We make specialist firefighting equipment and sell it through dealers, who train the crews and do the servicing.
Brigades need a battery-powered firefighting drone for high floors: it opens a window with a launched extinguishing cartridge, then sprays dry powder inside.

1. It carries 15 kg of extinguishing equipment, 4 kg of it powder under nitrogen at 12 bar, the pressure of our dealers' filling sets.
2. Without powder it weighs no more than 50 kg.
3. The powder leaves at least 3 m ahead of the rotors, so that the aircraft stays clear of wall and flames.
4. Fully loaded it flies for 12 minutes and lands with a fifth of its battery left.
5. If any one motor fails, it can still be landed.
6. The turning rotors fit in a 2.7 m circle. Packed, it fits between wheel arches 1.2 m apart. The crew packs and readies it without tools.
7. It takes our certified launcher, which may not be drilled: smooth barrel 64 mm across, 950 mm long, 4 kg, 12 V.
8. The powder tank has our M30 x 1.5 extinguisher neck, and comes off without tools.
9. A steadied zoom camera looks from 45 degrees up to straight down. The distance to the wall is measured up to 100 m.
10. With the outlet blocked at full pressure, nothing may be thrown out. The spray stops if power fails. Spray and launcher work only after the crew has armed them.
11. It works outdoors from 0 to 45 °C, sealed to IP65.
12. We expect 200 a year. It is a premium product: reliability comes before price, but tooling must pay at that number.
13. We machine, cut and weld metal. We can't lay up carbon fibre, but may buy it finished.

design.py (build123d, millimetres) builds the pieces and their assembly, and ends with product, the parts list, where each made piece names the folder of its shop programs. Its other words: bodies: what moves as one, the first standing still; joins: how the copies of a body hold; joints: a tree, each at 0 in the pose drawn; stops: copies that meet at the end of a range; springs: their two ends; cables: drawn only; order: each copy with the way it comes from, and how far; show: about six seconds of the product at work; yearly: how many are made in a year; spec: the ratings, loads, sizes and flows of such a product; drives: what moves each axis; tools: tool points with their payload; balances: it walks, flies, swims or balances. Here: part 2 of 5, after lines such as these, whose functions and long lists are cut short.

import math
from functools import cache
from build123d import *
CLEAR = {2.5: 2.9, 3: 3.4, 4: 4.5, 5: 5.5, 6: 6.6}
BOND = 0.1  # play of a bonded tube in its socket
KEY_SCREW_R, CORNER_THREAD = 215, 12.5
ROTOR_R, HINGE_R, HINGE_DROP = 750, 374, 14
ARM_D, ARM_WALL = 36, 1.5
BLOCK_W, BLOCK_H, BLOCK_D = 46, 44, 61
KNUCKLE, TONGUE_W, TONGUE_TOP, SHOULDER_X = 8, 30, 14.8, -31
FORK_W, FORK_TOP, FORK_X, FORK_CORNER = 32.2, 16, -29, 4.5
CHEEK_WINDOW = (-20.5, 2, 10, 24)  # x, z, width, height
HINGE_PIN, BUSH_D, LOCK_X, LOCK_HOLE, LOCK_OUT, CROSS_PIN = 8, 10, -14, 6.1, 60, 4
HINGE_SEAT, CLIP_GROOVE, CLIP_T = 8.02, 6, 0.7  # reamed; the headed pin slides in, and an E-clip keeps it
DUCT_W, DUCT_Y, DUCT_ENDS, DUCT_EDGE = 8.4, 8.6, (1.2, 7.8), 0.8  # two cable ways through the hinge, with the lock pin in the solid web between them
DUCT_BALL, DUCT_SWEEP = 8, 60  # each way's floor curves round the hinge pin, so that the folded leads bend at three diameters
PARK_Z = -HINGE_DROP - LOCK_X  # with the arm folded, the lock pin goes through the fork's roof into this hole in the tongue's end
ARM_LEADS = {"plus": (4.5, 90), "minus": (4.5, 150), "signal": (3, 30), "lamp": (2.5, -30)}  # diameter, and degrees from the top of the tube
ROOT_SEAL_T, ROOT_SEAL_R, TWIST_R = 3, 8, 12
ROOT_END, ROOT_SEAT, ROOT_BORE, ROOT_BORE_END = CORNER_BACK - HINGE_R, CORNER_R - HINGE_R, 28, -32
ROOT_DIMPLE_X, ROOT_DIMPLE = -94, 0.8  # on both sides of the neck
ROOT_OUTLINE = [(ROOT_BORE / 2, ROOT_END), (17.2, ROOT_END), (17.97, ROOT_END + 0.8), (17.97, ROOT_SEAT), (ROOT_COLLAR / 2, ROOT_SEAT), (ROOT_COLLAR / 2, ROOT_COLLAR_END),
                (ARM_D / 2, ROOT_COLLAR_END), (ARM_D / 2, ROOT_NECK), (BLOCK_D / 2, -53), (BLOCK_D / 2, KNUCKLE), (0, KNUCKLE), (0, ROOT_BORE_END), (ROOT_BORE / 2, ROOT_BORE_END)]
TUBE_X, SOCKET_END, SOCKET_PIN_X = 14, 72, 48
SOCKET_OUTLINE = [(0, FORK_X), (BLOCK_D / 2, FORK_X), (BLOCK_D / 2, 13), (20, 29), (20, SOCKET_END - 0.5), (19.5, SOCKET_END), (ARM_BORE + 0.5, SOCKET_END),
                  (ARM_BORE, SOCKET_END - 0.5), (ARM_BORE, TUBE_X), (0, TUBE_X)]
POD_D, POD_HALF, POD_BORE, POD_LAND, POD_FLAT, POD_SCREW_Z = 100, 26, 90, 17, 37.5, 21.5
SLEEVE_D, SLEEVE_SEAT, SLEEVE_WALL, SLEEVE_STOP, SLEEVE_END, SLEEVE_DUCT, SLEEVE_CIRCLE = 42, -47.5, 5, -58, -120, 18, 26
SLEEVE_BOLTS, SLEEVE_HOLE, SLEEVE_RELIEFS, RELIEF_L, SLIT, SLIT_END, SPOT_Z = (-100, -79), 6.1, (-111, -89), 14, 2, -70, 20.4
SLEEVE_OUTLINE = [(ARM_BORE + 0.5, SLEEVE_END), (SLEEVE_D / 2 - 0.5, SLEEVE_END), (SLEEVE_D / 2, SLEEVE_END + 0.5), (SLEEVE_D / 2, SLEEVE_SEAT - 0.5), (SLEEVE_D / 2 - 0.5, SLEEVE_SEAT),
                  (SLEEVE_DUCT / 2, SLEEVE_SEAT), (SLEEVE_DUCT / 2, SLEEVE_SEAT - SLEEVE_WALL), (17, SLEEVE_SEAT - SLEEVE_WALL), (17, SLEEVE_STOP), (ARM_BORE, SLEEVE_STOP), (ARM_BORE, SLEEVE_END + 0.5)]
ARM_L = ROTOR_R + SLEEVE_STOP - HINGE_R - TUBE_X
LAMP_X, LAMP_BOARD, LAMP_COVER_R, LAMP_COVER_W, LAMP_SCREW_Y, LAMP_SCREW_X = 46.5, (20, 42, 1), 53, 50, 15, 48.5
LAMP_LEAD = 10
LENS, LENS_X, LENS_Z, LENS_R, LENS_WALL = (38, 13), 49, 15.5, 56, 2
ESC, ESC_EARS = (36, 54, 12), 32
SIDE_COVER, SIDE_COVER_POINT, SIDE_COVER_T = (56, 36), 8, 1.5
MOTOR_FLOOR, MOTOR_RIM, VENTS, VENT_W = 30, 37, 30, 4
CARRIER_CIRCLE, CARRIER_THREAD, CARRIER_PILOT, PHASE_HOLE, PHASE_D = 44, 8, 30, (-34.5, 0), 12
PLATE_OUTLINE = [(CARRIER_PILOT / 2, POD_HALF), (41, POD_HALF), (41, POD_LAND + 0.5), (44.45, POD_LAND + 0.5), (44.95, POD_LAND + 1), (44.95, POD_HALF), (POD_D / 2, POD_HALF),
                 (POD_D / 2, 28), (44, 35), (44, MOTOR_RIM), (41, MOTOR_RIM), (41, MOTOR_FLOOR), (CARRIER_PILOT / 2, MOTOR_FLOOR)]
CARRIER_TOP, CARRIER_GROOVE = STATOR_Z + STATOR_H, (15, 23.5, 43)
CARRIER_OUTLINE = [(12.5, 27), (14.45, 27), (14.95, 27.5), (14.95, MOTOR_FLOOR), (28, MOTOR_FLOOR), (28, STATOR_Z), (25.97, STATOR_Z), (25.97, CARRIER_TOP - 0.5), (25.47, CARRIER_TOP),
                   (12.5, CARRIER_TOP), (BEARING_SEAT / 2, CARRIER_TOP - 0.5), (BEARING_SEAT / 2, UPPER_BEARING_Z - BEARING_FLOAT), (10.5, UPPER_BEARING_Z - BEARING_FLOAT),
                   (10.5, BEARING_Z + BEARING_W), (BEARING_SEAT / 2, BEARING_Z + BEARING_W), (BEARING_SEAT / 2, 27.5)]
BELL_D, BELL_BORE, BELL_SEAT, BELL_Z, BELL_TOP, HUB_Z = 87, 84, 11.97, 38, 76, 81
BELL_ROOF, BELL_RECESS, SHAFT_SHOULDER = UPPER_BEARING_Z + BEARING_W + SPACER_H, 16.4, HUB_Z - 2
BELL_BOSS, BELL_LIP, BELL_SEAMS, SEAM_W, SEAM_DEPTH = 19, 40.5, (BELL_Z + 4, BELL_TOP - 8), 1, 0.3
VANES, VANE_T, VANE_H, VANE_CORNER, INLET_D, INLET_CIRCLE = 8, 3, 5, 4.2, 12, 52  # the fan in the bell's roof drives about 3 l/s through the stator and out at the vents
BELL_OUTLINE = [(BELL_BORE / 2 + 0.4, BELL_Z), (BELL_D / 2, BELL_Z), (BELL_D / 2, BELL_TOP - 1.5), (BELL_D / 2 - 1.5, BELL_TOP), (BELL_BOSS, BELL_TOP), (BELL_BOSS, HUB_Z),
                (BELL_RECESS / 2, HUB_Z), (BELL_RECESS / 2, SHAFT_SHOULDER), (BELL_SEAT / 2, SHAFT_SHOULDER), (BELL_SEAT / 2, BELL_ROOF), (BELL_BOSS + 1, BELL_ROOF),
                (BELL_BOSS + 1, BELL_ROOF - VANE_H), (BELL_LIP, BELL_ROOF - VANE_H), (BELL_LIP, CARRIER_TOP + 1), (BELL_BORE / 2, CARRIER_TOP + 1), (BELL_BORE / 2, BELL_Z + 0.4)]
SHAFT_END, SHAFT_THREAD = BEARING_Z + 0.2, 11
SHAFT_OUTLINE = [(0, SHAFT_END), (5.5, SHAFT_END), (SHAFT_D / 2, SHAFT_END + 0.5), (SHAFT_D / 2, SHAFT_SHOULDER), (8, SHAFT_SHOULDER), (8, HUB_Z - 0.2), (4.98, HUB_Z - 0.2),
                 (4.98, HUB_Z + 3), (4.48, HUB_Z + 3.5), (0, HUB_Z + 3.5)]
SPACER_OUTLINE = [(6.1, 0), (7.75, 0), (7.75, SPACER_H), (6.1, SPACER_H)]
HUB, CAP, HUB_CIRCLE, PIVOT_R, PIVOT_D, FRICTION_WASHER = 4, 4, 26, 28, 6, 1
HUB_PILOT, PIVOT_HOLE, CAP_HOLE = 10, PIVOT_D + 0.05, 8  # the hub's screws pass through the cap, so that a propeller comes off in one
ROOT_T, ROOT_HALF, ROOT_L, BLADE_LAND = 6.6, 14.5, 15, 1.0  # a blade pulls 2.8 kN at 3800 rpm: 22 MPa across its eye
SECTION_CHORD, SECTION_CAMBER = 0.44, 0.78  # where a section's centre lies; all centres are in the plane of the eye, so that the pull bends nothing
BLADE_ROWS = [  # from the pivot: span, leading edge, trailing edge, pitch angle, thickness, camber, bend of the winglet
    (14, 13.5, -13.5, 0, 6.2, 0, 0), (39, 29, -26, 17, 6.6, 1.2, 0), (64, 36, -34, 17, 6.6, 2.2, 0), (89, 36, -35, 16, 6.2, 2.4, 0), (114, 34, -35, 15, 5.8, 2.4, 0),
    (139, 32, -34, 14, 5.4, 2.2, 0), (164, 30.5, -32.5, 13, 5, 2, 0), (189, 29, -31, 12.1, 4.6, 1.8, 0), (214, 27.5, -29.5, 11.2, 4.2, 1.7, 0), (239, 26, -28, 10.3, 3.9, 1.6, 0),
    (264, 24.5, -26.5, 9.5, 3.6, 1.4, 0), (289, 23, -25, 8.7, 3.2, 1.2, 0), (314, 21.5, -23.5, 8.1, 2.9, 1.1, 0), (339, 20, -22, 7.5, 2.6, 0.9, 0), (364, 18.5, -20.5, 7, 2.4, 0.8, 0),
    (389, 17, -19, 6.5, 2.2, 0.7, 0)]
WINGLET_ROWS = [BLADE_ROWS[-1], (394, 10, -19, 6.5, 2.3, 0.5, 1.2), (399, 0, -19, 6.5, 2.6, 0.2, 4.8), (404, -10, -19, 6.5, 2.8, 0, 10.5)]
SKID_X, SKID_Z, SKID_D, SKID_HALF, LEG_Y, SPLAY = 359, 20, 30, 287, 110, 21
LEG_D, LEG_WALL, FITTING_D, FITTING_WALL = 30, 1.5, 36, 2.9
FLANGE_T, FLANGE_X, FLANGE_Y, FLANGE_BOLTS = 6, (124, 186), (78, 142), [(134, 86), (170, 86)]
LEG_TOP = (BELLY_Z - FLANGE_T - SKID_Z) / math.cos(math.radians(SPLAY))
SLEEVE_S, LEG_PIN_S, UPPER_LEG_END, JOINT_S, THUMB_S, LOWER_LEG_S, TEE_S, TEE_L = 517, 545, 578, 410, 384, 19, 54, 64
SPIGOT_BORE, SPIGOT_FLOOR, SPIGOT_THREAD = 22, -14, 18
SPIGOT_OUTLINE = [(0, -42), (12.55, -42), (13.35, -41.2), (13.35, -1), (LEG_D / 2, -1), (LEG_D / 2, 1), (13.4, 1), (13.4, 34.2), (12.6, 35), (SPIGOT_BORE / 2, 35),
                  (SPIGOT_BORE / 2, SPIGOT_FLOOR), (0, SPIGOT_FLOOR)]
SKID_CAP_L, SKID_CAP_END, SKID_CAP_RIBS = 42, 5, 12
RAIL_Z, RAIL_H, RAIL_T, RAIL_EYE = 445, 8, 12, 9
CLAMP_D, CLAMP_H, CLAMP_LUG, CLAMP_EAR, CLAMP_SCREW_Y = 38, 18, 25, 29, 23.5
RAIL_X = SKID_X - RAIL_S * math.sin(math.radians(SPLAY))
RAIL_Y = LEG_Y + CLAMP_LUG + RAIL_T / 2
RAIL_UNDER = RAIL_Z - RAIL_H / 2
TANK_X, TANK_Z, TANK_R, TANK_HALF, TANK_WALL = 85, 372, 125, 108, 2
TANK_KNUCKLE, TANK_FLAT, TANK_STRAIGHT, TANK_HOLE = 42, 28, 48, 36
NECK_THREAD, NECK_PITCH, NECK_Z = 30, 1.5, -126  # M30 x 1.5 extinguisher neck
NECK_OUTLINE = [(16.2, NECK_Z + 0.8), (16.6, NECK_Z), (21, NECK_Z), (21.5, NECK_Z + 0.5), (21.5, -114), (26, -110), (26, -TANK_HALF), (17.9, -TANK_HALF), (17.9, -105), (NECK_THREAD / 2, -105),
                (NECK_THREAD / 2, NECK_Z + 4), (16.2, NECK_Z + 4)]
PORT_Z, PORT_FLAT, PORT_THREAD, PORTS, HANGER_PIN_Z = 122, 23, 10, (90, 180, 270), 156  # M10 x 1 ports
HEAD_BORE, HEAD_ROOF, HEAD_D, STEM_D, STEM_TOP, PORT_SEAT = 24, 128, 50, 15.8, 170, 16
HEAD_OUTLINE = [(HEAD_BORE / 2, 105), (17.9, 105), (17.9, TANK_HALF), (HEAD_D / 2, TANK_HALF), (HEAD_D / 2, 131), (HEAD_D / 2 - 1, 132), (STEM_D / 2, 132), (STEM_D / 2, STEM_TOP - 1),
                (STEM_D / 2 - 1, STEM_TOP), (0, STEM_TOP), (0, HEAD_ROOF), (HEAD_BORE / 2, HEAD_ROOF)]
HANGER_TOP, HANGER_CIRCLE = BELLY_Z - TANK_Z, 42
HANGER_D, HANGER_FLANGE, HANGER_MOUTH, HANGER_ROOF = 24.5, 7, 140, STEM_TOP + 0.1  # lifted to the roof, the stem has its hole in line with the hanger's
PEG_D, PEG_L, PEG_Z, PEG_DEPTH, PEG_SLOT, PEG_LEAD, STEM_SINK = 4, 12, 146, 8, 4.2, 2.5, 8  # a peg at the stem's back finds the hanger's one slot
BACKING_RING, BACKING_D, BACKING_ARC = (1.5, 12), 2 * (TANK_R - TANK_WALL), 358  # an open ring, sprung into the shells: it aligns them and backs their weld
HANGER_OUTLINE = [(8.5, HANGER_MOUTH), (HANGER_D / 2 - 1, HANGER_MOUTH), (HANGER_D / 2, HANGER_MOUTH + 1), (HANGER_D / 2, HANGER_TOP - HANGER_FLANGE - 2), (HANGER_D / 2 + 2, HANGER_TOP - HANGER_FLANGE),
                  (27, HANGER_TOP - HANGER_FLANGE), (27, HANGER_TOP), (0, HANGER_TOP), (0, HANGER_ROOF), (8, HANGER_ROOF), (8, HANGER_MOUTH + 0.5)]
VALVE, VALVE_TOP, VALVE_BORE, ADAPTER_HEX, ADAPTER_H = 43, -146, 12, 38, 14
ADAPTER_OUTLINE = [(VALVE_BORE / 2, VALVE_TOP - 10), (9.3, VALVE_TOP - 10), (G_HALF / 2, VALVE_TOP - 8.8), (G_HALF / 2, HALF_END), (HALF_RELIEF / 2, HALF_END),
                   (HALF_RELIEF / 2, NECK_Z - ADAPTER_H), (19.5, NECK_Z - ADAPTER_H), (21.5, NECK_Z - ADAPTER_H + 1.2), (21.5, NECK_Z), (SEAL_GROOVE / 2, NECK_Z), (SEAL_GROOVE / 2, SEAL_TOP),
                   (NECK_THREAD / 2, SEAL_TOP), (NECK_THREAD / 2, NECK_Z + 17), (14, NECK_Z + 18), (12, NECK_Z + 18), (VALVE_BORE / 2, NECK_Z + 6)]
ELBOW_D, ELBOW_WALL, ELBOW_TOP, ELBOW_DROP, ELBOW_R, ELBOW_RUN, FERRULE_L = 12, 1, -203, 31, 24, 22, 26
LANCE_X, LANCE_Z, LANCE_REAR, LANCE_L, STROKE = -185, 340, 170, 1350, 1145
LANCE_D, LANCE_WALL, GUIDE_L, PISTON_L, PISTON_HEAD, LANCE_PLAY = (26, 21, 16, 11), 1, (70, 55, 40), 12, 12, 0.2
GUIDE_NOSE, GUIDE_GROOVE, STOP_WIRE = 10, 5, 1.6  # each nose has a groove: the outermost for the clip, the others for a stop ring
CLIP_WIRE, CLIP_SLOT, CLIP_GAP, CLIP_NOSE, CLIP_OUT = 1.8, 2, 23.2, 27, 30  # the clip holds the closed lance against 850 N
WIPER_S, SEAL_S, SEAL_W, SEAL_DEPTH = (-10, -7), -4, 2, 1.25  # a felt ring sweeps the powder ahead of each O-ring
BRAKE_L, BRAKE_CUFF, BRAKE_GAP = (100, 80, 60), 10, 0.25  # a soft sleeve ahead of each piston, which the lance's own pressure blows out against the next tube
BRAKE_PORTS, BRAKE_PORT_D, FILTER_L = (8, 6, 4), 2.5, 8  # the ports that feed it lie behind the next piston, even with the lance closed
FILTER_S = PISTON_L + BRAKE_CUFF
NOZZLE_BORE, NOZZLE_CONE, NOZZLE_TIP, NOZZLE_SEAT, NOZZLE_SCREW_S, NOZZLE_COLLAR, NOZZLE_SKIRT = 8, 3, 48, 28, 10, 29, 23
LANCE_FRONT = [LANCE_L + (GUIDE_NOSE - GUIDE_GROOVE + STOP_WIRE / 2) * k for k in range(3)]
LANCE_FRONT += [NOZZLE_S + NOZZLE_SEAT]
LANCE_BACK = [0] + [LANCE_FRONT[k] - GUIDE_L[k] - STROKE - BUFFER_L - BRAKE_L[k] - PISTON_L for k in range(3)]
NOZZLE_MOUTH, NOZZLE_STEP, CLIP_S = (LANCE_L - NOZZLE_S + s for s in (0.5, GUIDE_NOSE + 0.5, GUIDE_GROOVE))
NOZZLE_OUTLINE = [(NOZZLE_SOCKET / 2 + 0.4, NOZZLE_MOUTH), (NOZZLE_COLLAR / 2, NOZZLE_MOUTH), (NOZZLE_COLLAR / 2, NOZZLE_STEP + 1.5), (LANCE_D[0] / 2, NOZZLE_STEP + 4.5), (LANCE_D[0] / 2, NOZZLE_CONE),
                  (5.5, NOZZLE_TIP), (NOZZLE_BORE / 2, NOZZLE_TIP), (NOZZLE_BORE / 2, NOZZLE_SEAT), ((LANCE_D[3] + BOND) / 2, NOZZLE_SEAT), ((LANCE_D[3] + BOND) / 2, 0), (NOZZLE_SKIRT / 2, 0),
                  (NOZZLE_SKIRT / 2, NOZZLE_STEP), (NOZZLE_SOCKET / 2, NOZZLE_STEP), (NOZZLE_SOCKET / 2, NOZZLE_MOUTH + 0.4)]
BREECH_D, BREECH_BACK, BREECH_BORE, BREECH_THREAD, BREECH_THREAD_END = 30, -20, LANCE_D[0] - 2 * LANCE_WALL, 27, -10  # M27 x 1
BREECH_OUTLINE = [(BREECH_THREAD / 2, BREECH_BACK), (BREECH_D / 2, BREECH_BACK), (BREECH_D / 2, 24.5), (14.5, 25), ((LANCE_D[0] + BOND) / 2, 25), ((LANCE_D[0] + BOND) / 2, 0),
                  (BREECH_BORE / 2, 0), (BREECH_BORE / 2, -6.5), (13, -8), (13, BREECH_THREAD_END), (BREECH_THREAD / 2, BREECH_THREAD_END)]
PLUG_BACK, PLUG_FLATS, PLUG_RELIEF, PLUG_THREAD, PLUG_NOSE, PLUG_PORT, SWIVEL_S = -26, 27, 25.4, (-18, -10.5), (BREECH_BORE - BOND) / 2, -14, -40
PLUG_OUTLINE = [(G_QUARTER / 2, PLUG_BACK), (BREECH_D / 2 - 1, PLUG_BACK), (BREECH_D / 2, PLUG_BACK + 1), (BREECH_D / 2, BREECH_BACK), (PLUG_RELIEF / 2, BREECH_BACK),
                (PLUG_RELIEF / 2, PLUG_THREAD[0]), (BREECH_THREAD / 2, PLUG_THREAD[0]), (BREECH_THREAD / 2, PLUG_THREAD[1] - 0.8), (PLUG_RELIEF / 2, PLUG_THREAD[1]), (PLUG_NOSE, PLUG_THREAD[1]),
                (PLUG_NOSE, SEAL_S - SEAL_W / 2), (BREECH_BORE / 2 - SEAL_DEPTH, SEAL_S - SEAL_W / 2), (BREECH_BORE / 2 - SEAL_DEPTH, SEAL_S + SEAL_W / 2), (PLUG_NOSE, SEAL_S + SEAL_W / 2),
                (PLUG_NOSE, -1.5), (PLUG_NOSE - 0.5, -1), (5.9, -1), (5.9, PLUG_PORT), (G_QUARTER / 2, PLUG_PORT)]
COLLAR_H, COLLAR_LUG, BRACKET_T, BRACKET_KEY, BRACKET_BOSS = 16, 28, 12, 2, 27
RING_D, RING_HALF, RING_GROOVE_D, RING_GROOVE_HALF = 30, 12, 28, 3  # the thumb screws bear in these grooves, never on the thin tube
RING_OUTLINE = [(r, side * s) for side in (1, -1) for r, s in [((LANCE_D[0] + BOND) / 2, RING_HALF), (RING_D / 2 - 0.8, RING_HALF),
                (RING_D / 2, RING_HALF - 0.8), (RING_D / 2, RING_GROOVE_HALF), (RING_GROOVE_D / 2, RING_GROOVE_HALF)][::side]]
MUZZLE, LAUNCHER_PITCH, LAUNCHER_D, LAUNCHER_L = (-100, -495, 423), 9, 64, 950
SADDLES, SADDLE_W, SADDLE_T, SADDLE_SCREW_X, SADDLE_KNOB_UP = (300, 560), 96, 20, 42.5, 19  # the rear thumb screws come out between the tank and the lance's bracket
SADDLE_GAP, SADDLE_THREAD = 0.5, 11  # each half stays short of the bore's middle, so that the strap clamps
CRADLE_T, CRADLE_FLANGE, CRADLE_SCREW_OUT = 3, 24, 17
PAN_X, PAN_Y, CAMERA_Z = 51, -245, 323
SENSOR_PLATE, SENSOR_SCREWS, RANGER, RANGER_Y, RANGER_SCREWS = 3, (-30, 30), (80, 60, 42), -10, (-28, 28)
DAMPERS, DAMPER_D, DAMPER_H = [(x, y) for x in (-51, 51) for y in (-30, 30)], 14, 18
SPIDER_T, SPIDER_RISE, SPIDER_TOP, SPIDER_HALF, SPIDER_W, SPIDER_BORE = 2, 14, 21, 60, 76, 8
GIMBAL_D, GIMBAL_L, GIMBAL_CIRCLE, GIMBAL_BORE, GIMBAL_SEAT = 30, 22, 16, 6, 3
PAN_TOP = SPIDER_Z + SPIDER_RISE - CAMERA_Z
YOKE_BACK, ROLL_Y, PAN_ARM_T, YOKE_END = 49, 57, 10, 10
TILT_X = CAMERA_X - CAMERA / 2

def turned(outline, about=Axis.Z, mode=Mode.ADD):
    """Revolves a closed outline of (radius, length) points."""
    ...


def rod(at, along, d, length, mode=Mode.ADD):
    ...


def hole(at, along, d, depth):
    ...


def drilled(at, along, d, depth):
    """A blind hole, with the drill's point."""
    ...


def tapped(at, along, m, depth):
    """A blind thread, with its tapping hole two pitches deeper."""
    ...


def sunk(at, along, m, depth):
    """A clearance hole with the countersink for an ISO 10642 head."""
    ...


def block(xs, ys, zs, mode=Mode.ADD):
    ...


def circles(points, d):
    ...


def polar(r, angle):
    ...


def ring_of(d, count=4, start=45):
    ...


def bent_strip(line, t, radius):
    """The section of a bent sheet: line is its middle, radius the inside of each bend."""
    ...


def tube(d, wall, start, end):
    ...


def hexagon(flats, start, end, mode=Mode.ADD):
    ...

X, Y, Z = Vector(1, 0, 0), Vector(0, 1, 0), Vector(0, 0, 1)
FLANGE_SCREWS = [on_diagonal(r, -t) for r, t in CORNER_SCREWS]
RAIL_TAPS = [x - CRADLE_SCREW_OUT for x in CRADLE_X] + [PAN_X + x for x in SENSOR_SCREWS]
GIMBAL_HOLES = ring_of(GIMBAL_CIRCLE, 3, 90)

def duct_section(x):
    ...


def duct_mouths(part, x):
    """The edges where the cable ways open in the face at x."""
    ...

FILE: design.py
@cache
def make_hinge_root():
    with BuildPart() as root:
        turned(ROOT_OUTLINE, Axis.X)
        block((ROOT_END, SHOULDER_X), (-BLOCK_W / 2, BLOCK_W / 2), (-BLOCK_H / 2, BLOCK_H / 2), Mode.INTERSECT)
        with BuildSketch(Plane.YZ.offset(SHOULDER_X)) as tongue:
            with Locations((0, -BLOCK_H / 2)):
                Rectangle(TONGUE_W, TONGUE_TOP + BLOCK_H / 2, align=(Align.CENTER, Align.MIN))
            fillet(tongue.vertices().group_by(Axis.Y)[-1], FORK_CORNER)
        extrude(amount=KNUCKLE - SHOULDER_X)
        fillet(root.edges().filter_by(Axis.Y).group_by(Axis.X)[-1].sort_by(Axis.Z)[0], KNUCKLE)
        extrude(duct_section(ROOT_BORE_END), KNUCKLE - ROOT_BORE_END, mode=Mode.SUBTRACT)
        chamfer(duct_mouths(root, KNUCKLE), DUCT_EDGE)
        with BuildSketch(Plane.YZ) as ball:
            with Locations(*[(side * DUCT_Y, DUCT_ENDS[0]) for side in (1, -1)]):
                Circle(DUCT_BALL / 2)
        revolve(ball.sketch, Axis((0, 0, -HINGE_DROP), Y), DUCT_SWEEP, mode=Mode.SUBTRACT)
        hole((LOCK_X - 1, 0, PARK_Z), X, LOCK_HOLE, KNUCKLE - LOCK_X + 1)
        for side in (1, -1):
            drilled((ROOT_DIMPLE_X, side * ARM_D / 2, 0), Y * -side, CROSS_PIN, ROOT_DIMPLE)
        hole((0, -BLOCK_W / 2, -HINGE_DROP), Y, BUSH_D, BLOCK_W)
        hole((LOCK_X, 0, -BLOCK_H / 2), Z, LOCK_HOLE, BLOCK_H)
        hole((KEY_SCREW_R - HINGE_R, 0, -ARM_D / 2), Z, 4, ARM_D)
    return root.part


@cache
def make_root_seal():
    """Shuts the root's inner end, and grips the six leads; a knife cut from each hole to the rim lets them in"""
    with BuildPart() as seal:
        with BuildSketch():
            Circle(ROOT_BORE / 2 + 0.5)
            for name, (d, angle) in ARM_LEADS.items():
                circles([polar(ROOT_SEAL_R, 90 - side * angle) for side in ((1, -1) if name in ("plus", "minus") else (1,))], d)
        extrude(amount=ROOT_SEAL_T)
    return seal.part


def fork_section():
    with BuildSketch(Plane.YZ.offset(FORK_X)) as section:
        with Locations((0, FORK_TOP)):
            RectangleRounded(FORK_W, 2 * BLOCK_H, FORK_CORNER, align=(Align.CENTER, Align.MAX))
    return section.sketch


def cheek_window():
    with BuildSketch(Plane.XZ.offset(BLOCK_W / 2)) as window:
        with Locations(CHEEK_WINDOW[:2]):
            RectangleRounded(*CHEEK_WINDOW[2:], 2.2)
    return window.sketch


@cache
def make_hinge_socket():
    """The floor of its fork meets the tongue's end in flight, and the tongue's underside when the arm hangs down."""
    with BuildPart() as socket:
        turned(SOCKET_OUTLINE, Axis.X)
        block((FORK_X, SOCKET_END), (-BLOCK_W / 2, BLOCK_W / 2), (-BLOCK_H / 2, BLOCK_H / 2), Mode.INTERSECT)
        extrude(fork_section(), KNUCKLE - FORK_X, mode=Mode.SUBTRACT)
        extrude(duct_section(KNUCKLE), TUBE_X - KNUCKLE, mode=Mode.SUBTRACT)
        chamfer(duct_mouths(socket, KNUCKLE), DUCT_EDGE)
        extrude(cheek_window(), -12, mode=Mode.SUBTRACT)
        hole((0, -BLOCK_W / 2, -HINGE_DROP), Y, HINGE_SEAT, BLOCK_W)
        hole((LOCK_X, 0, 0), Z, LOCK_HOLE, BLOCK_H)
        hole((SOCKET_PIN_X, -BLOCK_W / 2, 0), Y, CROSS_PIN, BLOCK_W)
    return socket.part


ARM_PIN_AT = SOCKET_PIN_X - TUBE_X
ARM_BOLTS_AT = [ARM_L + x - SLEEVE_STOP for x in SLEEVE_BOLTS]


@cache
def make_arm_tube():
    with BuildPart() as arm:
        turned([(ARM_D / 2 - ARM_WALL, 0), (ARM_D / 2, 0), (ARM_D / 2, ARM_L), (ARM_D / 2 - ARM_WALL, ARM_L)], Axis.X)
        hole((ARM_PIN_AT, -ARM_D / 2, 0), Y, CROSS_PIN, ARM_D)
        for x in ARM_BOLTS_AT:
            hole((x, 0, -ARM_D / 2), Z, SLEEVE_HOLE, ARM_D)
    return arm.part


# ---- Pods. Sleeve, motor plates, stator carriers and lamp cover are bedded on a film of sealant; it isn't drawn
@cache
def make_pod_sleeve():
    """A slit clamp. Its screws draw it shut on two standoffs, which pass through the arm tube and so hold the pod by form as well."""
    with BuildPart() as sleeve:
        turned(SLEEVE_OUTLINE, Axis.X)
        for y, z in ring_of(SLEEVE_CIRCLE):
            hole((SLEEVE_SEAT, y, z), -X, CLEAR[4], SLEEVE_WALL)
        with BuildSketch(Plane.XZ):
            with Locations((SLEEVE_END, 0)):
                SlotOverall(2 * (SLIT_END - SLEEVE_END), SLIT)
            with Locations(*[(x, 0) for x in SLEEVE_RELIEFS]):
                SlotOverall(RELIEF_L, SLIT, rotation=90)
        extrude(amount=SLEEVE_D, both=True, mode=Mode.SUBTRACT)
        for x in SLEEVE_BOLTS:
            hole((x, 0, -SLEEVE_D / 2), Z, SLEEVE_HOLE, SLEEVE_D)
            for way in (1, -1):
                hole((x, 0, way * SPOT_Z), Z * way, 10, 2)
    return sleeve.part


POD_SCREWS = [Rot(flip, 0, 0) * Rot(0, 0, 45 + 90 * k) * Pos(POD_D / 2 - 0.1, 0, POD_SCREW_Z) * Rot(0, 90, 0) for flip in (0, 180) for k in range(4)]


def pod_room():
    with BuildSketch() as room:
        Circle(POD_BORE / 2)
        Rectangle(2 * POD_FLAT, POD_D, mode=Mode.INTERSECT)
        fillet(room.vertices(), 10)
    return room.sketch


@cache
def make_pod_housing():
    with BuildPart() as pod:
        Cylinder(POD_D / 2, 2 * POD_HALF)
        extrude(pod_room(), POD_HALF, both=True, mode=Mode.SUBTRACT)
        for way in (1, -1):
            hole((0, 0, way * POD_LAND), Z * way, POD_BORE, POD_HALF)
        block((LAMP_X, POD_D), (-POD_D, POD_D), (-POD_D, POD_D), Mode.SUBTRACT)
        hole((SLEEVE_SEAT, 0, 0), -X, SLEEVE_D + 0.1, 5)
        hole((SLEEVE_SEAT, 0, 0), X, SLEEVE_DUCT, 12)
        for y, z in ring_of(SLEEVE_CIRCLE):
            hole((SLEEVE_SEAT, y, z), X, 4, 12)
        hole((LAMP_X, 0, 0), -X, LAMP_LEAD, 12)
        for side in (1, -1):
            hole((LAMP_X, side * LAMP_SCREW_Y, 0), -X, 3, 12)
        for at in POD_SCREWS:
            sunk(at.position + at.z_axis.direction * 0.1, -at.z_axis.direction, 3, 5.5)
    return pod.part


@cache
def make_lamp_cover():
    width, height, thick = LAMP_BOARD
    with BuildPart() as cover:
        Cylinder(LAMP_COVER_R, 2 * POD_HALF - 1)
        block((0, POD_D), (-LAMP_COVER_W / 2, LAMP_COVER_W / 2), (-POD_D, POD_D), Mode.INTERSECT)
        with BuildSketch():
            Circle(POD_D / 2 + 0.2)
            Rectangle(2 * LAMP_X, POD_D, mode=Mode.INTERSECT)
        extrude(amount=POD_HALF, both=True, mode=Mode.SUBTRACT)
        block((LAMP_X, LAMP_X + thick), (-width / 2 - 0.3, width / 2 + 0.3), (-height / 2 - 0.3, height / 2 + 0.3), Mode.SUBTRACT)
        block((LAMP_X, LENS_X + 1), (-width / 2 + 1.5, width / 2 - 1.5), (-height / 2 + 1, height / 2 - 1), Mode.SUBTRACT)
        for side in (1, -1):
            block((LENS_X, POD_D), (-LENS[0] / 2 - 0.2, LENS[0] / 2 + 0.2), (side * (LENS_Z - LENS[1] / 2 - 0.2), side * (LENS_Z + LENS[1] / 2 + 0.2)), Mode.SUBTRACT)
            hole((LAMP_X, side * LAMP_SCREW_Y, 0), X, CLEAR[3], 10)
            hole((LAMP_SCREW_X, side * LAMP_SCREW_Y, 0), X, 6.4, 10)
    return cover.part


@cache
def make_pod_side_cover():
    """A raised six-sided panel, bonded to the pod's waist toward +y."""
    (width, height), point = SIDE_COVER, SIDE_COVER_POINT
    with BuildPart() as cover:
        with BuildSketch(Plane.XZ) as outline:
            Polygon(*[(side * x, side * z) for side in (1, -1) for x, z in ((width / 2 - point, -height / 2), (width / 2, 0), (width / 2 - point, height / 2))], align=None)
            fillet(outline.vertices(), 3)
        extrude(amount=POD_D, dir=Y)
        Cylinder(POD_D / 2 + SIDE_COVER_T, 2 * POD_HALF, mode=Mode.INTERSECT)
        Cylinder((POD_D + BOND) / 2, 2 * POD_HALF, mode=Mode.SUBTRACT)
    return cover.part


def lens_body(wall=0):
    with BuildPart() as body:
        with BuildSketch():
            RectangleRounded(LENS[0] - 2 * wall, LENS[1] - 2 * wall, 3 - wall)
        extrude(amount=LENS_R - LENS_X + 1, taper=4)
        rod((0, -LENS[1], -LENS_X), Y, 2 * (LENS_R - wall), 2 * LENS[1], Mode.INTERSECT)
    return body.part


@cache
def make_lamp_lens():
    with BuildPart() as lens:
        add(lens_body())
        add(lens_body(LENS_WALL), mode=Mode.SUBTRACT)
    return lens.part


@cache
def make_lamp_board():
    with BuildPart() as board:
        Box(*LAMP_BOARD, align=(Align.CENTER, Align.CENTER, Align.MIN))
    return board.part


# ---- Motors, drawn as the upper one of a pod
@cache
def make_motor_plate():
    with BuildPart() as plate:
        turned(PLATE_OUTLINE)
        with Locations((0, 0, MOTOR_FLOOR)), PolarLocations(POD_D / 2 - 4, VENTS):
            Box(12, VENT_W, MOTOR_RIM, align=(Align.CENTER, Align.CENTER, Align.MIN), mode=Mode.SUBTRACT)
        for x, y in ring_of(CARRIER_CIRCLE):
            sunk((x, y, POD_HALF), Z, 4, MOTOR_FLOOR - POD_HALF)
        for side in (1, -1):
            hole((0, side * ESC_EARS, POD_HALF), Z, 3, MOTOR_FLOOR - POD_HALF)
        hole((*PHASE_HOLE, POD_HALF), Z, PHASE_D, MOTOR_FLOOR - POD_HALF)
        for at in POD_SCREWS[:4]:
            hole(at.position, -at.z_axis.direction, 3, 10)
    return plate.part


@cache
def make_stator_carrier():
    inner, outer, floor = CARRIER_GROOVE
    with BuildPart() as carrier:
        turned(CARRIER_OUTLINE)
        turned([(inner, floor), (outer, floor), (outer, CARRIER_TOP), (inner, CARRIER_TOP)], mode=Mode.SUBTRACT)
        for x, y in ring_of(CARRIER_CIRCLE):
            tapped((x, y, MOTOR_FLOOR), Z, 4, CARRIER_THREAD)
    return carrier.part


BELL_INLETS = ring_of(INLET_CIRCLE, VANES, 180 / VANES)


def fan_passages():
    """The room between the vanes, under the bell's roof."""
    with BuildSketch(Plane.XY.offset(BELL_ROOF)) as passages:
        Circle(BELL_LIP - 0.5)
        with PolarLocations(BELL_BOSS - 1, VANES):
            Rectangle(BELL_LIP, VANE_T, align=(Align.MIN, Align.CENTER), mode=Mode.SUBTRACT)
        fillet(passages.vertices().filter_by(lambda v: math.hypot(v.X, v.Y) > BELL_LIP - 1), VANE_CORNER)
        Circle(BELL_BOSS)
    return passages.sketch


@cache
def make_rotor_bell():
    """With its magnets and shaft in, it is balanced to G6.3 by putty between the vanes."""
    with BuildPart() as bell:
        turned(BELL_OUTLINE)
        for z in BELL_SEAMS:
            turned([(BELL_D / 2 - SEAM_DEPTH, z), (BELL_D, z), (BELL_D, z + SEAM_W), (BELL_D / 2 - SEAM_DEPTH, z + SEAM_W)], mode=Mode.SUBTRACT)
        extrude(fan_passages(), VANE_H, dir=-Z, mode=Mode.SUBTRACT)
        for x, y in BELL_INLETS:
            hole((x, y, BELL_ROOF), Z, INLET_D, BELL_TOP - BELL_ROOF)
        for x, y in ring_of(HUB_CIRCLE):
            hole((x, y, BELL_ROOF), Z, 4, HUB_Z - BELL_ROOF)
    return bell.part


@cache
def make_motor_shaft():
    with BuildPart() as shaft:
        turned(SHAFT_OUTLINE)
        tapped((0, 0, SHAFT_END), Z, 5, SHAFT_THREAD)
    return shaft.part


@cache
def make_bearing_spacer():
    with BuildPart() as spacer:
        turned(SPACER_OUTLINE)
    return spacer.part


# ---- Propellers
def hub_outline():
    with BuildSketch() as plan:
        SlotCenterToCenter(2 * PIVOT_R, 22)
        Circle(20)
        fillet(plan.vertices().filter_by(lambda v: abs(v.X) < PIVOT_R - 1 and abs(v.Y) > 1), 8)
    return plan.sketch


@cache
def make_propeller_hub():
    with BuildPart() as hub:
        with BuildSketch():
            add(hub_outline())
            circles([(0, 0)], HUB_PILOT)
            circles(ring_of(HUB_CIRCLE), CLEAR[4])
            circles(ring_of(2 * PIVOT_R, 2, 0), PIVOT_HOLE)
        extrude(amount=HUB)
    return hub.part


@cache
def make_propeller_cap():
    with BuildPart() as cap:
        with BuildSketch():
            add(hub_outline())
            circles(ring_of(HUB_CIRCLE), CAP_HOLE)
            circles(ring_of(2 * PIVOT_R, 2, 0), PIVOT_HOLE)
        extrude(amount=CAP)
    return cap.part


def chord_points(row, hand, winglet, side):
    """Points from the leading to the trailing edge: on the top (side 1), the underside (-1) or the camber line (0)."""
    x, lead, trail, pitch, thick, camber, bend = row
    points = []
    for u in (0, 0.04, 0.12, 0.24, 0.4, 0.58, 0.78, 1):
        y = lead + (trail - lead) * u
        land = BLADE_LAND * (1 + bend / 15)
        half = land / 2 + (thick - land) / 2 * 2.6 * math.sqrt(u) * (1 - u)
        rise = (trail - lead) * (u - SECTION_CHORD) * math.tan(math.radians(pitch)) + camber * (4 * u * (1 - u) - SECTION_CAMBER)
        points.append(Vector(x, hand * y, rise + winglet * bend + side * half))
    return points


def chord_curve(points):
    return Edge.make_spline(points, parameters=list(range(len(points))))


def aerofoil(row, hand, winglet):
    top, under = (chord_points(row, hand, winglet, side) for side in (1, -1))
    return Face(Wire([chord_curve(top), Edge.make_line(top[-1], under[-1]), chord_curve(under[::-1]), Edge.make_line(under[0], top[0])]))

@cache
def make_blade(hand, winglet):
    """hand 1 lifts when it turns counter-clockwise, seen from above; the winglet points up (1) or down (-1).
    Bought in matched pairs, of carbon laminate on a foam core, with a bush bonded into the eye; drawn as one solid"""
    with BuildPart() as blade:
        with BuildSketch() as root:
            Circle(ROOT_HALF)
            Rectangle(ROOT_L, 2 * ROOT_HALF, align=(Align.MIN, Align.CENTER))
            fillet(root.vertices().group_by(Axis.X)[-1], 2)
        extrude(amount=ROOT_T / 2, both=True)
        loft([aerofoil(row, hand, winglet) for row in BLADE_ROWS])
        loft([aerofoil(row, hand, winglet) for row in WINGLET_ROWS])
        hole((0, 0, -ROOT_T), Z, PIVOT_HOLE, 2 * ROOT_T)
    return blade.part


def make_upper_blade_ccw():
    return make_blade(1, -1)


def make_upper_blade_cw():
    return make_blade(-1, -1)


def make_lower_blade_ccw():
    return make_blade(1, 1)


def make_lower_blade_cw():
    return make_blade(-1, 1)


# ---- Landing gear; on a leg z runs up the leg and x outward
LEG_TOP_X = SKID_X - LEG_TOP * math.sin(math.radians(SPLAY))


@cache
def make_leg_flange():
    """Its origin lies where the leg's axis meets it, in the middle of its thickness."""
    with BuildPart() as flange:
        with BuildSketch():
            with Locations((sum(FLANGE_X) / 2 - LEG_TOP_X, sum(FLANGE_Y) / 2 - LEG_Y)):
                RectangleRounded(FLANGE_X[1] - FLANGE_X[0], FLANGE_Y[1] - FLANGE_Y[0], 6)
            circles([(x - LEG_TOP_X, y - LEG_Y) for x, y in FLANGE_SCREWS + FLANGE_BOLTS], CLEAR[5])
            circles([(0, 0)], 20)
        extrude(amount=FLANGE_T / 2, both=True)
    return flange.part


@cache
def make_leg_sleeve():
    with BuildPart() as sleeve:
        tube(FITTING_D, FITTING_WALL, 0, LEG_TOP - SLEEVE_S + 10)
        split(bisect_by=Plane((0, 0, LEG_TOP - SLEEVE_S), z_dir=(math.sin(math.radians(SPLAY)), 0, math.cos(math.radians(SPLAY)))), keep=Keep.BOTTOM)
        hole((0, -FITTING_D / 2, LEG_PIN_S - SLEEVE_S), Y, CROSS_PIN, FITTING_D)
    return sleeve.part


@cache
def make_upper_leg():
    with BuildPart() as leg:
        tube(LEG_D, LEG_WALL, 1, UPPER_LEG_END - JOINT_S)
        hole((0, -LEG_D / 2, LEG_PIN_S - JOINT_S), Y, CROSS_PIN, LEG_D)
    return leg.part


@cache
def make_leg_spigot():
    """Bonded into the upper leg; the lower leg slides on and a thumb screw holds it."""
    with BuildPart() as spigot:
        turned(SPIGOT_OUTLINE)
        tapped((LEG_D / 2, 0, THUMB_S - JOINT_S), -X, 5, SPIGOT_THREAD)
    return spigot.part


@cache
def make_lower_leg():
    with BuildPart() as leg:
        tube(LEG_D, LEG_WALL, LOWER_LEG_S, JOINT_S - 1)
        hole((0, 0, THUMB_S), X, CLEAR[5], LEG_D)
    return leg.part


@cache
def make_tee_stub():
    with BuildPart() as stub:
        tube(FITTING_D, FITTING_WALL, 9, TEE_S)
        hole((0, -FITTING_D, 0), Y, FITTING_D, 2 * FITTING_D)
    return stub.part


@cache
def make_tee_barrel():
    with BuildPart() as barrel:
        tube(FITTING_D, FITTING_WALL, -TEE_L / 2, TEE_L / 2)
    return barrel.part


@cache
def make_skid():
    with BuildPart() as skid:
        tube(SKID_D, LEG_WALL, -SKID_HALF, SKID_HALF)
    return skid.part


def skid_cap_body():
    with BuildPart() as body:
        with BuildSketch():
            Circle(SKID_Z)
            circles(ring_of(2 * SKID_Z + 1.5, SKID_CAP_RIBS, 15), 4)
        extrude(amount=SKID_CAP_L)
        turned([(0, 0), (SKID_Z + 1, 0), (SKID_Z + 1, SKID_CAP_L - 3), (SKID_Z - 2, SKID_CAP_L), (0, SKID_CAP_L)], mode=Mode.INTERSECT)
    return body.part


@cache
def make_skid_cap():
    with BuildPart() as cap:
        add(skid_cap_body())
        hole((0, 0, 0), Z, SKID_D - 0.6, SKID_CAP_L - SKID_CAP_END)
    return cap.part


def collar_plan(lug, extra=()):
    """A ring round the leg with a lug toward -y, and further lugs as (x, y, width, length)."""
    with BuildSketch() as plan:
        Circle(CLAMP_D / 2)
        for x, y, width, length in [(0, -lug / 2, COLLAR_H, lug), *extra]:
            with Locations((x, y)):
                Rectangle(width, length)
        fillet(plan.vertices().filter_by(lambda v: abs(math.hypot(v.X, v.Y) - CLAMP_D / 2) < 0.01 and abs(v.Y) > 1), 4.5)
        circles([(0, 0)], LEG_D + 0.1)
    return plan.sketch


def clamp_plan():
    return collar_plan(CLAMP_LUG, [(0, CLAMP_EAR / 2, COLLAR_H, CLAMP_EAR)])


@cache
def make_rail_clamp():
    with BuildPart() as clamp:
        extrude(clamp_plan(), CLAMP_H / 2, both=True)
        block((-SLIT / 2, SLIT / 2), (0, CLAMP_EAR), (-CLAMP_H, CLAMP_H), Mode.SUBTRACT)
        hole((0, 0, 0), -Y, 5, CLAMP_LUG)
        hole((0, CLAMP_SCREW_Y, 0), X, CLEAR[4], CLAMP_D)
        hole((0, CLAMP_SCREW_Y, 0), -X, 4, CLAMP_D)
        hole((COLLAR_H / 2, CLAMP_SCREW_Y, 0), X, 8, CLAMP_D)
    return clamp.part


@cache
def make_payload_rail():
    with BuildPart() as rail:
        with BuildSketch(Plane.XZ) as side:
            Polygon((0, -RAIL_H / 2), (RAIL_X, -RAIL_H / 2), (RAIL_X, RAIL_EYE), (RAIL_X - 26, RAIL_H / 2), (0, RAIL_H / 2), align=None)
            with Locations((RAIL_X, 0)):
                Circle(RAIL_EYE)
            fillet(side.vertices().filter_by(lambda v: v.X > 1 and abs(abs(v.Y) - RAIL_H / 2) < 0.01), 6)
            circles([(RAIL_X, 0)], CLEAR[5])
            mirror(about=Plane.YZ)
        extrude(amount=RAIL_T / 2, both=True)
        for x in RAIL_TAPS:
            hole((x, 0, -RAIL_H / 2), Z, 4, 2 * RAIL_H)
    return rail.part


# ---- Powder tank, drawn about its middle
def tank_line(inset):
    """The shell's section from the centre hole to the rim: the flat, the crown and the knuckle."""
    a, b = TANK_R - TANK_KNUCKLE - TANK_FLAT, TANK_HALF - TANK_STRAIGHT
    crown = (a * a + b * b - TANK_KNUCKLE ** 2) / (2 * (b - TANK_KNUCKLE))
    meet = 90 - math.degrees(math.asin(a / (crown - TANK_KNUCKLE)))
    on_crown = lambda angle: Vector(TANK_FLAT, TANK_HALF - crown) + Vector(polar(crown - inset, angle))
    on_knuckle = lambda angle: Vector(TANK_R - TANK_KNUCKLE, TANK_STRAIGHT) + Vector(polar(TANK_KNUCKLE - inset, angle))
    with BuildLine() as line:
        Line((TANK_HOLE / 2, TANK_HALF - inset), on_crown(90))
        ThreePointArc(on_crown(90), on_crown(45 + meet / 2), on_crown(meet))
        ThreePointArc(on_knuckle(meet), on_knuckle(meet / 2), on_knuckle(0))
        Line(on_knuckle(0), (TANK_R - inset, 0))
    return line.wire()


@cache
def make_tank_shell():
    """It bursts above 70 bar."""
    outer, inner = tank_line(0), tank_line(TANK_WALL)
    with BuildPart() as shell:
        with BuildSketch(Plane.XZ):
            with BuildLine():
                add([outer, inner])
                Line((TANK_HOLE / 2, TANK_HALF), (TANK_HOLE / 2, TANK_HALF - TANK_WALL))
                Line((TANK_R, 0), (TANK_R - TANK_WALL, 0))
            make_face()
        revolve(axis=Axis.Z)
    return shell.part


@cache
def make_tank_backing_ring():
    thick, width = BACKING_RING
    with BuildPart() as ring:
        with BuildSketch(Plane.YZ):
            with Locations(((thick - BACKING_D) / 2, 0)):
                Rectangle(thick, width)
        revolve(axis=Axis.Z, revolution_arc=BACKING_ARC)
    return ring.part


@cache
def make_tank_neck():
    with BuildPart() as neck:
        turned(NECK_OUTLINE)
    return neck.part


@cache
def make_tank_head():
    with BuildPart() as head:
        turned(HEAD_OUTLINE)
        hole((-20, 0, HANGER_PIN_Z), X, LOCK_HOLE, 40)
        with Locations(Plane((-STEM_D / 2, 0, HANGER_PIN_Z), z_dir=X)):
            Cone(STEM_SINK / 2, 0, STEM_SINK / 2, align=(Align.CENTER, Align.CENTER, Align.MIN), mode=Mode.SUBTRACT)
        drilled((0, STEM_D / 2, PEG_Z), -Y, PEG_D, PEG_DEPTH)
        for angle in PORTS:
            way = Vector(polar(1, angle))
            hole((0, 0, PORT_Z), way, PORT_THREAD, 30)
            hole(Z * PORT_Z + way * PORT_FLAT, way, PORT_SEAT, 5)
    return head.part


def peg_slot():
    """Its flared mouth turns the tank the last 15 degrees."""
    with BuildSketch(Plane.XZ) as slot:
        with Locations((0, PEG_Z + 0.5 - 5)):
            SlotCenterToCenter(10, PEG_SLOT, rotation=90)
        with Locations((0, HANGER_MOUTH + PEG_LEAD + PEG_SLOT / 2)):
            Polygon((0, 0), (-10, -10), (10, -10), align=None)
    return slot.sketch


@cache
def make_tank_hanger():
    with BuildPart() as hanger:
        turned(HANGER_OUTLINE)
        extrude(peg_slot(), HANGER_D, dir=Y, mode=Mode.SUBTRACT)
        hole((-20, 0, HANGER_PIN_Z), X, LOCK_HOLE, 40)
        for x, y in ring_of(HANGER_CIRCLE):
            hole((x, y, HANGER_TOP), -Z, 4, HANGER_FLANGE)
    return hanger.part


@cache
def make_valve_adapter():
    with BuildPart() as adapter:
        turned(ADAPTER_OUTLINE)
        hexagon(ADAPTER_HEX, VALVE_TOP - 20, NECK_Z + 20, Mode.INTERSECT)
    return adapter.part


@cache
def make_outlet_elbow():
    with BuildPart() as elbow:
        with BuildLine():
            FilletPolyline((0, 0, 0), (0, 0, -ELBOW_DROP - ELBOW_R), (-ELBOW_R - ELBOW_RUN, 0, -ELBOW_DROP - ELBOW_R), radius=ELBOW_R)
        with BuildSketch():
            Circle(ELBOW_D / 2)
            Circle(ELBOW_D / 2 - ELBOW_WALL, mode=Mode.SUBTRACT)
        sweep()
    return elbow.part


# ---- Lance; stage 0 is the fixed outer tube. Drawn right out, its tip sags 0.14 m and stays 0.2 m above the skids
# With nozzle, stop rings and breech plug off, the stages come out at the rear for cleaning
@cache
def make_lance_tube(stage):
    length = LANCE_FRONT[stage] - LANCE_BACK[stage]
    with BuildPart() as lance:
        tube(LANCE_D[stage], LANCE_WALL, 0, length)
        chamfer(lance.edges().group_by(Axis.Z)[0].sort_by(SortBy.RADIUS)[0], 0.3)
        if stage:  # the brake's ports, deburred inside
            for x, y in ring_of(2, BRAKE_PORTS[stage - 1], 0):
                hole((0, 0, FILTER_S + FILTER_L / 2), (x, y, 0), BRAKE_PORT_D, LANCE_D[stage])
        if stage == 3:  # drilled through the nozzle, for the tips of its set screws
            hole((-LANCE_D[stage], 0, length - NOZZLE_SEAT + NOZZLE_SCREW_S), X, 3, 2 * LANCE_D[stage])
    return lance.part


def guide_groove(stage):
    """Diameter and ends of the groove in a guide's nose."""
    d, width = (LANCE_D[stage] - STOP_WIRE, STOP_WIRE + 0.1) if stage else (CLIP_GAP, CLIP_SLOT)
    return d, (GUIDE_GROOVE - width / 2, GUIDE_GROOVE + width / 2)


def guide_outline(stage):
    """The bush in the mouth of a tube; its inner end stops the next tube's buffer. Only the nose that takes the clip is wider than its tube."""
    bore, seat, nose = (LANCE_D[stage + 1] + LANCE_PLAY) / 2, LANCE_D[stage] / 2 - LANCE_WALL - BOND / 2, (LANCE_D[stage] if stage else CLIP_NOSE) / 2
    groove, (start, end) = guide_groove(stage)
    return [(bore, -GUIDE_L[stage]), (seat - 0.4, -GUIDE_L[stage]), (seat, 0.4 - GUIDE_L[stage]), (seat, 0), (nose, 0), (nose, start), (groove / 2, start), (groove / 2, end), (nose, end),
            (nose, GUIDE_NOSE - 0.8), (nose - 0.8, GUIDE_NOSE), (bore, GUIDE_NOSE)]


def piston_grooves(stage):
    """Diameter and ends of the grooves for the wiper and the O-ring."""
    d = LANCE_D[stage - 1] - 2 * LANCE_WALL - 2 * SEAL_DEPTH
    return d, (WIPER_S, (SEAL_S - SEAL_W / 2, SEAL_S + SEAL_W / 2))


def piston_outline(stage):
    """The sleeve on the rear end of a tube; its bore has a lead-in, and lets the next piston through. Its front face bears on the brake sleeve."""
    skin, seat, bore = LANCE_D[stage - 1] / 2 - LANCE_WALL - LANCE_PLAY / 2, (LANCE_D[stage] + BOND) / 2, LANCE_D[stage] / 2 - LANCE_WALL
    d, grooves = piston_grooves(stage)
    return [(bore + 0.5, -PISTON_HEAD), (skin, -PISTON_HEAD), *[p for start, end in grooves for p in ((skin, start), (d / 2, start), (d / 2, end), (skin, end))],
            (skin, PISTON_L - 1), (skin - 0.4, PISTON_L), (seat, PISTON_L), (seat, 0), (bore, 0), (bore, 1.5 - PISTON_HEAD)]


@cache
def make_lance_guide(stage):
    with BuildPart() as guide:
        turned(guide_outline(stage))
    return guide.part


@cache
def make_lance_piston(stage):
    with BuildPart() as piston:
        turned(piston_outline(stage))
    return piston.part


def make_lance_wiper(stage):
    return make_ring(piston_grooves(stage)[0], LANCE_D[stage - 1] - 2 * LANCE_WALL, WIPER_S[1] - WIPER_S[0])


def make_brake_sleeve(stage):
    """Drawn without pressure, clear of the bore. Only its two cuffs are bonded, gas-tight, with two-part polyurethane adhesive on primer; it runs dry, with no grease."""
    return make_ring(LANCE_D[stage] + BOND, LANCE_D[stage - 1] - 2 * LANCE_WALL - 2 * BRAKE_GAP, BRAKE_L[stage - 1])


def make_brake_filter(stage):
    """One turn of cloth over the ports, bonded along its edges and its seam: gas gets under the brake sleeve, and powder doesn't."""
    return make_ring(LANCE_D[stage], LANCE_D[stage] + BOND, FILTER_L)


@cache
def make_stop_ring(stage):
    with BuildPart() as ring:
        Torus(LANCE_D[stage] / 2, STOP_WIRE / 2)
        block((0, LANCE_D[stage]), (-1.5, 1.5), (-STOP_WIRE, STOP_WIRE), Mode.SUBTRACT)
    return ring.part


@cache
def make_lance_nozzle():
    """Its collar covers the outer guide's nose, and has two slots for the clip."""
    with BuildPart() as nozzle:
        turned(NOZZLE_OUTLINE)
        for side in (1, -1):
            block((side * CLIP_GAP / 2, side * NOZZLE_COLLAR), (-NOZZLE_COLLAR, NOZZLE_COLLAR), (CLIP_S - CLIP_SLOT / 2, CLIP_S + CLIP_SLOT / 2), Mode.SUBTRACT)
        hole((-NOZZLE_COLLAR, 0, NOZZLE_SCREW_S), X, 3, 2 * NOZZLE_COLLAR)
    return nozzle.part


@cache
def make_lance_clip():
    """Its legs spring round the groove; they are drawn straight"""
    x, top = (CLIP_GAP + CLIP_WIRE) / 2, (NOZZLE_COLLAR + CLIP_WIRE) / 2
    with BuildPart() as clip:
        with BuildLine():
            FilletPolyline((x, -10), (x, top), (-x, top), (-x, -10), radius=6)
        with BuildSketch(Plane((x, -10, 0), z_dir=Y)):
            Circle(CLIP_WIRE / 2)
        sweep()
    return clip.part


@cache
def make_lance_breech():
    with BuildPart() as breech:
        turned(BREECH_OUTLINE)
    return breech.part


@cache
def make_breech_plug():
    with BuildPart() as plug:
        turned(PLUG_OUTLINE)  # the port is G1/4
        block((-BREECH_D, BREECH_D), (-PLUG_FLATS / 2, PLUG_FLATS / 2), (PLUG_BACK, 0), Mode.INTERSECT)
    return plug.part


@cache
def make_lance_ring():
    with BuildPart() as ring:
        turned(RING_OUTLINE)
    return ring.part


@cache
def make_lance_collar():
    """The leg's thumb screw passes through it, toward +x."""
    with BuildPart() as collar:
        extrude(collar_plan(COLLAR_LUG), COLLAR_H / 2, both=True)
        block((CLAMP_D / 2 - 1, CLAMP_D), (-CLAMP_D, CLAMP_D), (-COLLAR_H, COLLAR_H), Mode.SUBTRACT)
        hole((0, 0, 0), X, CLEAR[5], CLAMP_D)
        hole((0, 0, 0), -Y, 6, COLLAR_LUG)
    return collar.part


def on_leg(x, z):
    """A point beside the left legs, in a leg's own x and z."""
    out, up, a = -x - SKID_X, z - SKID_Z, math.radians(SPLAY)
    return out * math.cos(a) + up * math.sin(a), up * math.cos(a) - out * math.sin(a)


BRACKET_EYE = (on_leg(LANCE_X, LANCE_Z)[0], on_leg(LANCE_X, LANCE_Z)[1] - THUMB_S)


@cache
def make_lance_bracket():
    eye_x, eye_y = BRACKET_EYE
    with BuildPart() as bracket:
        with BuildSketch() as plan:
            Polygon((14, 14), (-14, 14), (eye_x - 18, eye_y + 13), (eye_x - 18, eye_y - BRACKET_BOSS), (eye_x + 14, eye_y - BRACKET_BOSS), (14, -10), align=None)
            fillet(plan.vertices(), 11)
            circles([(0, 0)], CLEAR[6])
            circles([BRACKET_EYE], RING_D + 0.2)
        extrude(amount=BRACKET_T)
        block((-100, 100), (-COLLAR_H / 2 - 0.1, COLLAR_H / 2 + 0.1), (BRACKET_T - BRACKET_KEY, BRACKET_T), Mode.SUBTRACT)
        hole((eye_x, eye_y, BRACKET_T / 2), -Y, 5, BRACKET_BOSS)
    return bracket.part


# ---- Launcher cradle
def on_launcher(s, up):
    """y and z of a point that lies s behind the muzzle and up above the bore."""
    a = math.radians(LAUNCHER_PITCH)
    return MUZZLE[1] + s * math.cos(a) + up * math.sin(a), MUZZLE[2] - s * math.sin(a) + up * math.cos(a)


CRADLE_HALF = RAIL_Y + 10
CRADLE_LINE = [(-CRADLE_FLANGE, -CRADLE_T / 2), (-CRADLE_T / 2, -CRADLE_T / 2), (-CRADLE_T / 2, -15)]


def cradle_web():
    """The upright sheet as (y, z), with z = 0 under the rails."""
    knobs = [(y, z - RAIL_UNDER) for y, z in (on_launcher(s, SADDLE_KNOB_UP) for s in SADDLES)]
    with BuildSketch() as web:
        Polygon((CRADLE_HALF, -15), (-CRADLE_HALF, -15), (-212, -34), (-212, -76), (50, -140), (100, -140), align=None)
        fillet(web.vertices().filter_by(lambda v: v.Y < -20), 8)
        with BuildSketch(mode=Mode.SUBTRACT) as windows:
            Polygon((-20, -32), (-165, -32), (-165, -68), (-20, -104), align=None)
            Polygon((125, -32), (0, -32), (0, -104), (32, -104), (47, -68), (108, -68), align=None)
            fillet(windows.vertices(), 7)
        circles(knobs, CLEAR[5])
    return web.sketch


@cache
def make_cradle_plate():
    with BuildPart() as plate:
        with BuildSketch(Plane.XZ):
            add(bent_strip(CRADLE_LINE, CRADLE_T, CRADLE_T + 1))
        extrude(amount=CRADLE_HALF, both=True)
        with BuildSketch(Plane.YZ):
            add(cradle_web())
        extrude(amount=CRADLE_T, dir=-X)
        for side in (1, -1):
            hole((-CRADLE_SCREW_OUT, side * RAIL_Y, 0), -Z, CLEAR[4], CRADLE_T)
    return plate.part


@cache
def make_launcher_saddle():
    """x across, y up, z along the launcher."""
    with BuildPart() as saddle:
        with BuildSketch():
            Polygon((-SADDLE_W / 2, SADDLE_GAP), (SADDLE_W / 2, SADDLE_GAP), (SADDLE_W / 2, 26), (16, 39), (-16, 39), (-SADDLE_W / 2, 26), align=None)
            circles([(0, 0)], LAUNCHER_D)
        extrude(amount=SADDLE_T / 2, both=True)
        for side in (1, -1):
            tapped((side * SADDLE_SCREW_X, SADDLE_GAP, 0), Y, 5, SADDLE_THREAD)
            tapped((side * SADDLE_W / 2, SADDLE_KNOB_UP, 0), X * -side, 5, SADDLE_THREAD)
    return saddle.part


@cache
def make_launcher_strap():
    with BuildPart() as strap:
        with BuildSketch() as side:
            Circle(LAUNCHER_D / 2 + 4)
            Rectangle(SADDLE_W - 2, 15)
            fillet(side.vertices().filter_by(lambda v: 1 < abs(v.Y) and abs(v.X) < SADDLE_W / 2 - 2), 3.2)
            with Locations((0, -SADDLE_GAP)):
                Rectangle(SADDLE_W, SADDLE_W, align=(Align.CENTER, Align.MIN), mode=Mode.SUBTRACT)
            circles([(0, 0)], LAUNCHER_D)
        extrude(amount=SADDLE_T / 2, both=True)
        for x in (SADDLE_SCREW_X, -SADDLE_SCREW_X):
            hole((x, 0, 0), -Y, CLEAR[5], 10)
    return strap.part


# ---- Sensor mount and gimbal; the gimbal's pieces are drawn about the point where its axes meet
@cache
def make_sensor_plate():
    back = -RAIL_Y - PAN_Y
    with BuildPart() as plate:
        with BuildSketch() as plan:
            Polygon((-60, -41), (60, -41), (60, 41), (40, back + 8), (-40, back + 8), (-60, 41), align=None)
            fillet(plan.vertices(), 8)
            circles(DAMPERS + [(x, RANGER_Y) for x in RANGER_SCREWS], CLEAR[3])
            circles([(x, back) for x in SENSOR_SCREWS], CLEAR[4])
            with Locations((0, 58)):
                RectangleRounded(44, 56, 10, mode=Mode.SUBTRACT)
        extrude(amount=SENSOR_PLATE)
    return plate.part


SPIDER_LINE = [(side * x, SPIDER_T / 2 + z) for side in (-1, 1) for x, z in [(SPIDER_TOP, SPIDER_RISE), (SPIDER_TOP + SPIDER_RISE, 0), (SPIDER_HALF, 0)][::side]]


@cache
def make_damper_plate():
    with BuildPart() as plate:
        with BuildSketch(Plane.XZ):
            add(bent_strip(SPIDER_LINE, SPIDER_T, SPIDER_T))
        extrude(amount=SPIDER_W / 2, both=True)
        with BuildSketch():
            with Locations(*DAMPERS):
                Circle(CLEAR[3] / 2)
            with Locations(*GIMBAL_HOLES):
                Circle(CLEAR[2.5] / 2)
            Circle(SPIDER_BORE / 2)
        extrude(amount=SPIDER_RISE + SPIDER_T, mode=Mode.SUBTRACT)
    return plate.part


def motor_seat(face, depth):
    """Screw holes and the cable hole for a gimbal motor that stands on the +z side of face."""
    way = -face.z_axis.direction
    hole(face.position, way, GIMBAL_BORE, depth)
    for x, y in GIMBAL_HOLES:
        at = (face * Pos(x, y)).position
        hole(at, way, CLEAR[2.5], depth)
        if depth > GIMBAL_SEAT:
            hole(at + way * GIMBAL_SEAT, way, 5.5, depth - GIMBAL_SEAT)


PAN_MOTOR = Pos(0, 0, PAN_TOP) * Rot(0, 180, 0)  # each with its stator's back on z = 0
ROLL_MOTOR = Pos(0, ROLL_Y + GIMBAL_L, 0) * Rot(90, 0, 0)
TILT_MOTOR = Pos(TILT_X - GIMBAL_L, 0, 0) * Rot(0, 90, 0) * Rot(0, 0, 90)
OUTPUT = Pos(0, 0, GIMBAL_L) * Rot(0, 180, 0)


@cache
def make_pan_arm():
    top, back = PAN_TOP - GIMBAL_L, ROLL_Y + GIMBAL_L
    with BuildPart() as arm:
        with BuildSketch(Plane.YZ) as side:
            Polygon((0, top - 8), (0, top - 20), (back - 22, top - 20), (back, top - 46), (back, 0), (back + PAN_ARM_T, 0), (back + PAN_ARM_T, top - 41), (back - 17, top - 8), align=None)
            fillet(side.vertices().filter_by(lambda v: v.X > 1 and v.Y > 1), 14)
        extrude(amount=8.5, both=True)
        turned([(0, top), (GIMBAL_D / 2, top), (GIMBAL_D / 2, top - 10), (13.5, top - 12), (13.5, top - 22), (0, top - 22)])
        rod((0, back, 0), Y, GIMBAL_D + 2, PAN_ARM_T)
        motor_seat(PAN_MOTOR * OUTPUT, 22)
        motor_seat(ROLL_MOTOR, PAN_ARM_T)
        hole((0, 0, top - 14), Y, 5, back)  # cable way
    return arm.part


YOKE_WAY = [Vector(0, YOKE_BACK + 3.5), Vector(TILT_X - GIMBAL_L + 11, YOKE_BACK + 3.5), Vector(TILT_X - GIMBAL_L - 3.5, YOKE_BACK - 11), Vector(TILT_X - GIMBAL_L - 3.5, 0)]


@cache
def make_roll_yoke():
    inner = TILT_X - GIMBAL_L
    with BuildPart() as yoke:
        with BuildSketch() as plan:
            Polygon((inner, 0), (inner, YOKE_BACK - 12), (inner + 12, YOKE_BACK), (0, YOKE_BACK), (0, ROLL_Y - 1), (inner + 9, ROLL_Y - 1), (inner - 7, YOKE_BACK - 9), (inner - 7, 0), align=None)
            fillet(plan.vertices().filter_by(lambda v: v.X < -1 and v.Y > 1), 8)
        extrude(amount=10, both=True)
        rod((0, YOKE_BACK, 0), Y, GIMBAL_D, ROLL_Y - YOKE_BACK)
        turned([(0, inner), (GIMBAL_D / 2, inner), (GIMBAL_D / 2, inner - YOKE_END + 1.5), (GIMBAL_D / 2 - 1.5, inner - YOKE_END), (0, inner - YOKE_END)], Axis.X)
        motor_seat(ROLL_MOTOR * OUTPUT, ROLL_Y - YOKE_BACK)
        motor_seat(TILT_MOTOR, YOKE_END)
        for start, end in zip(YOKE_WAY, YOKE_WAY[1:]):  # cable way
            hole(start, end - start, 4, (end - start).length)
        with Locations(*YOKE_WAY[1:-1]):
            Sphere(2.2, mode=Mode.SUBTRACT)
    return yoke.part
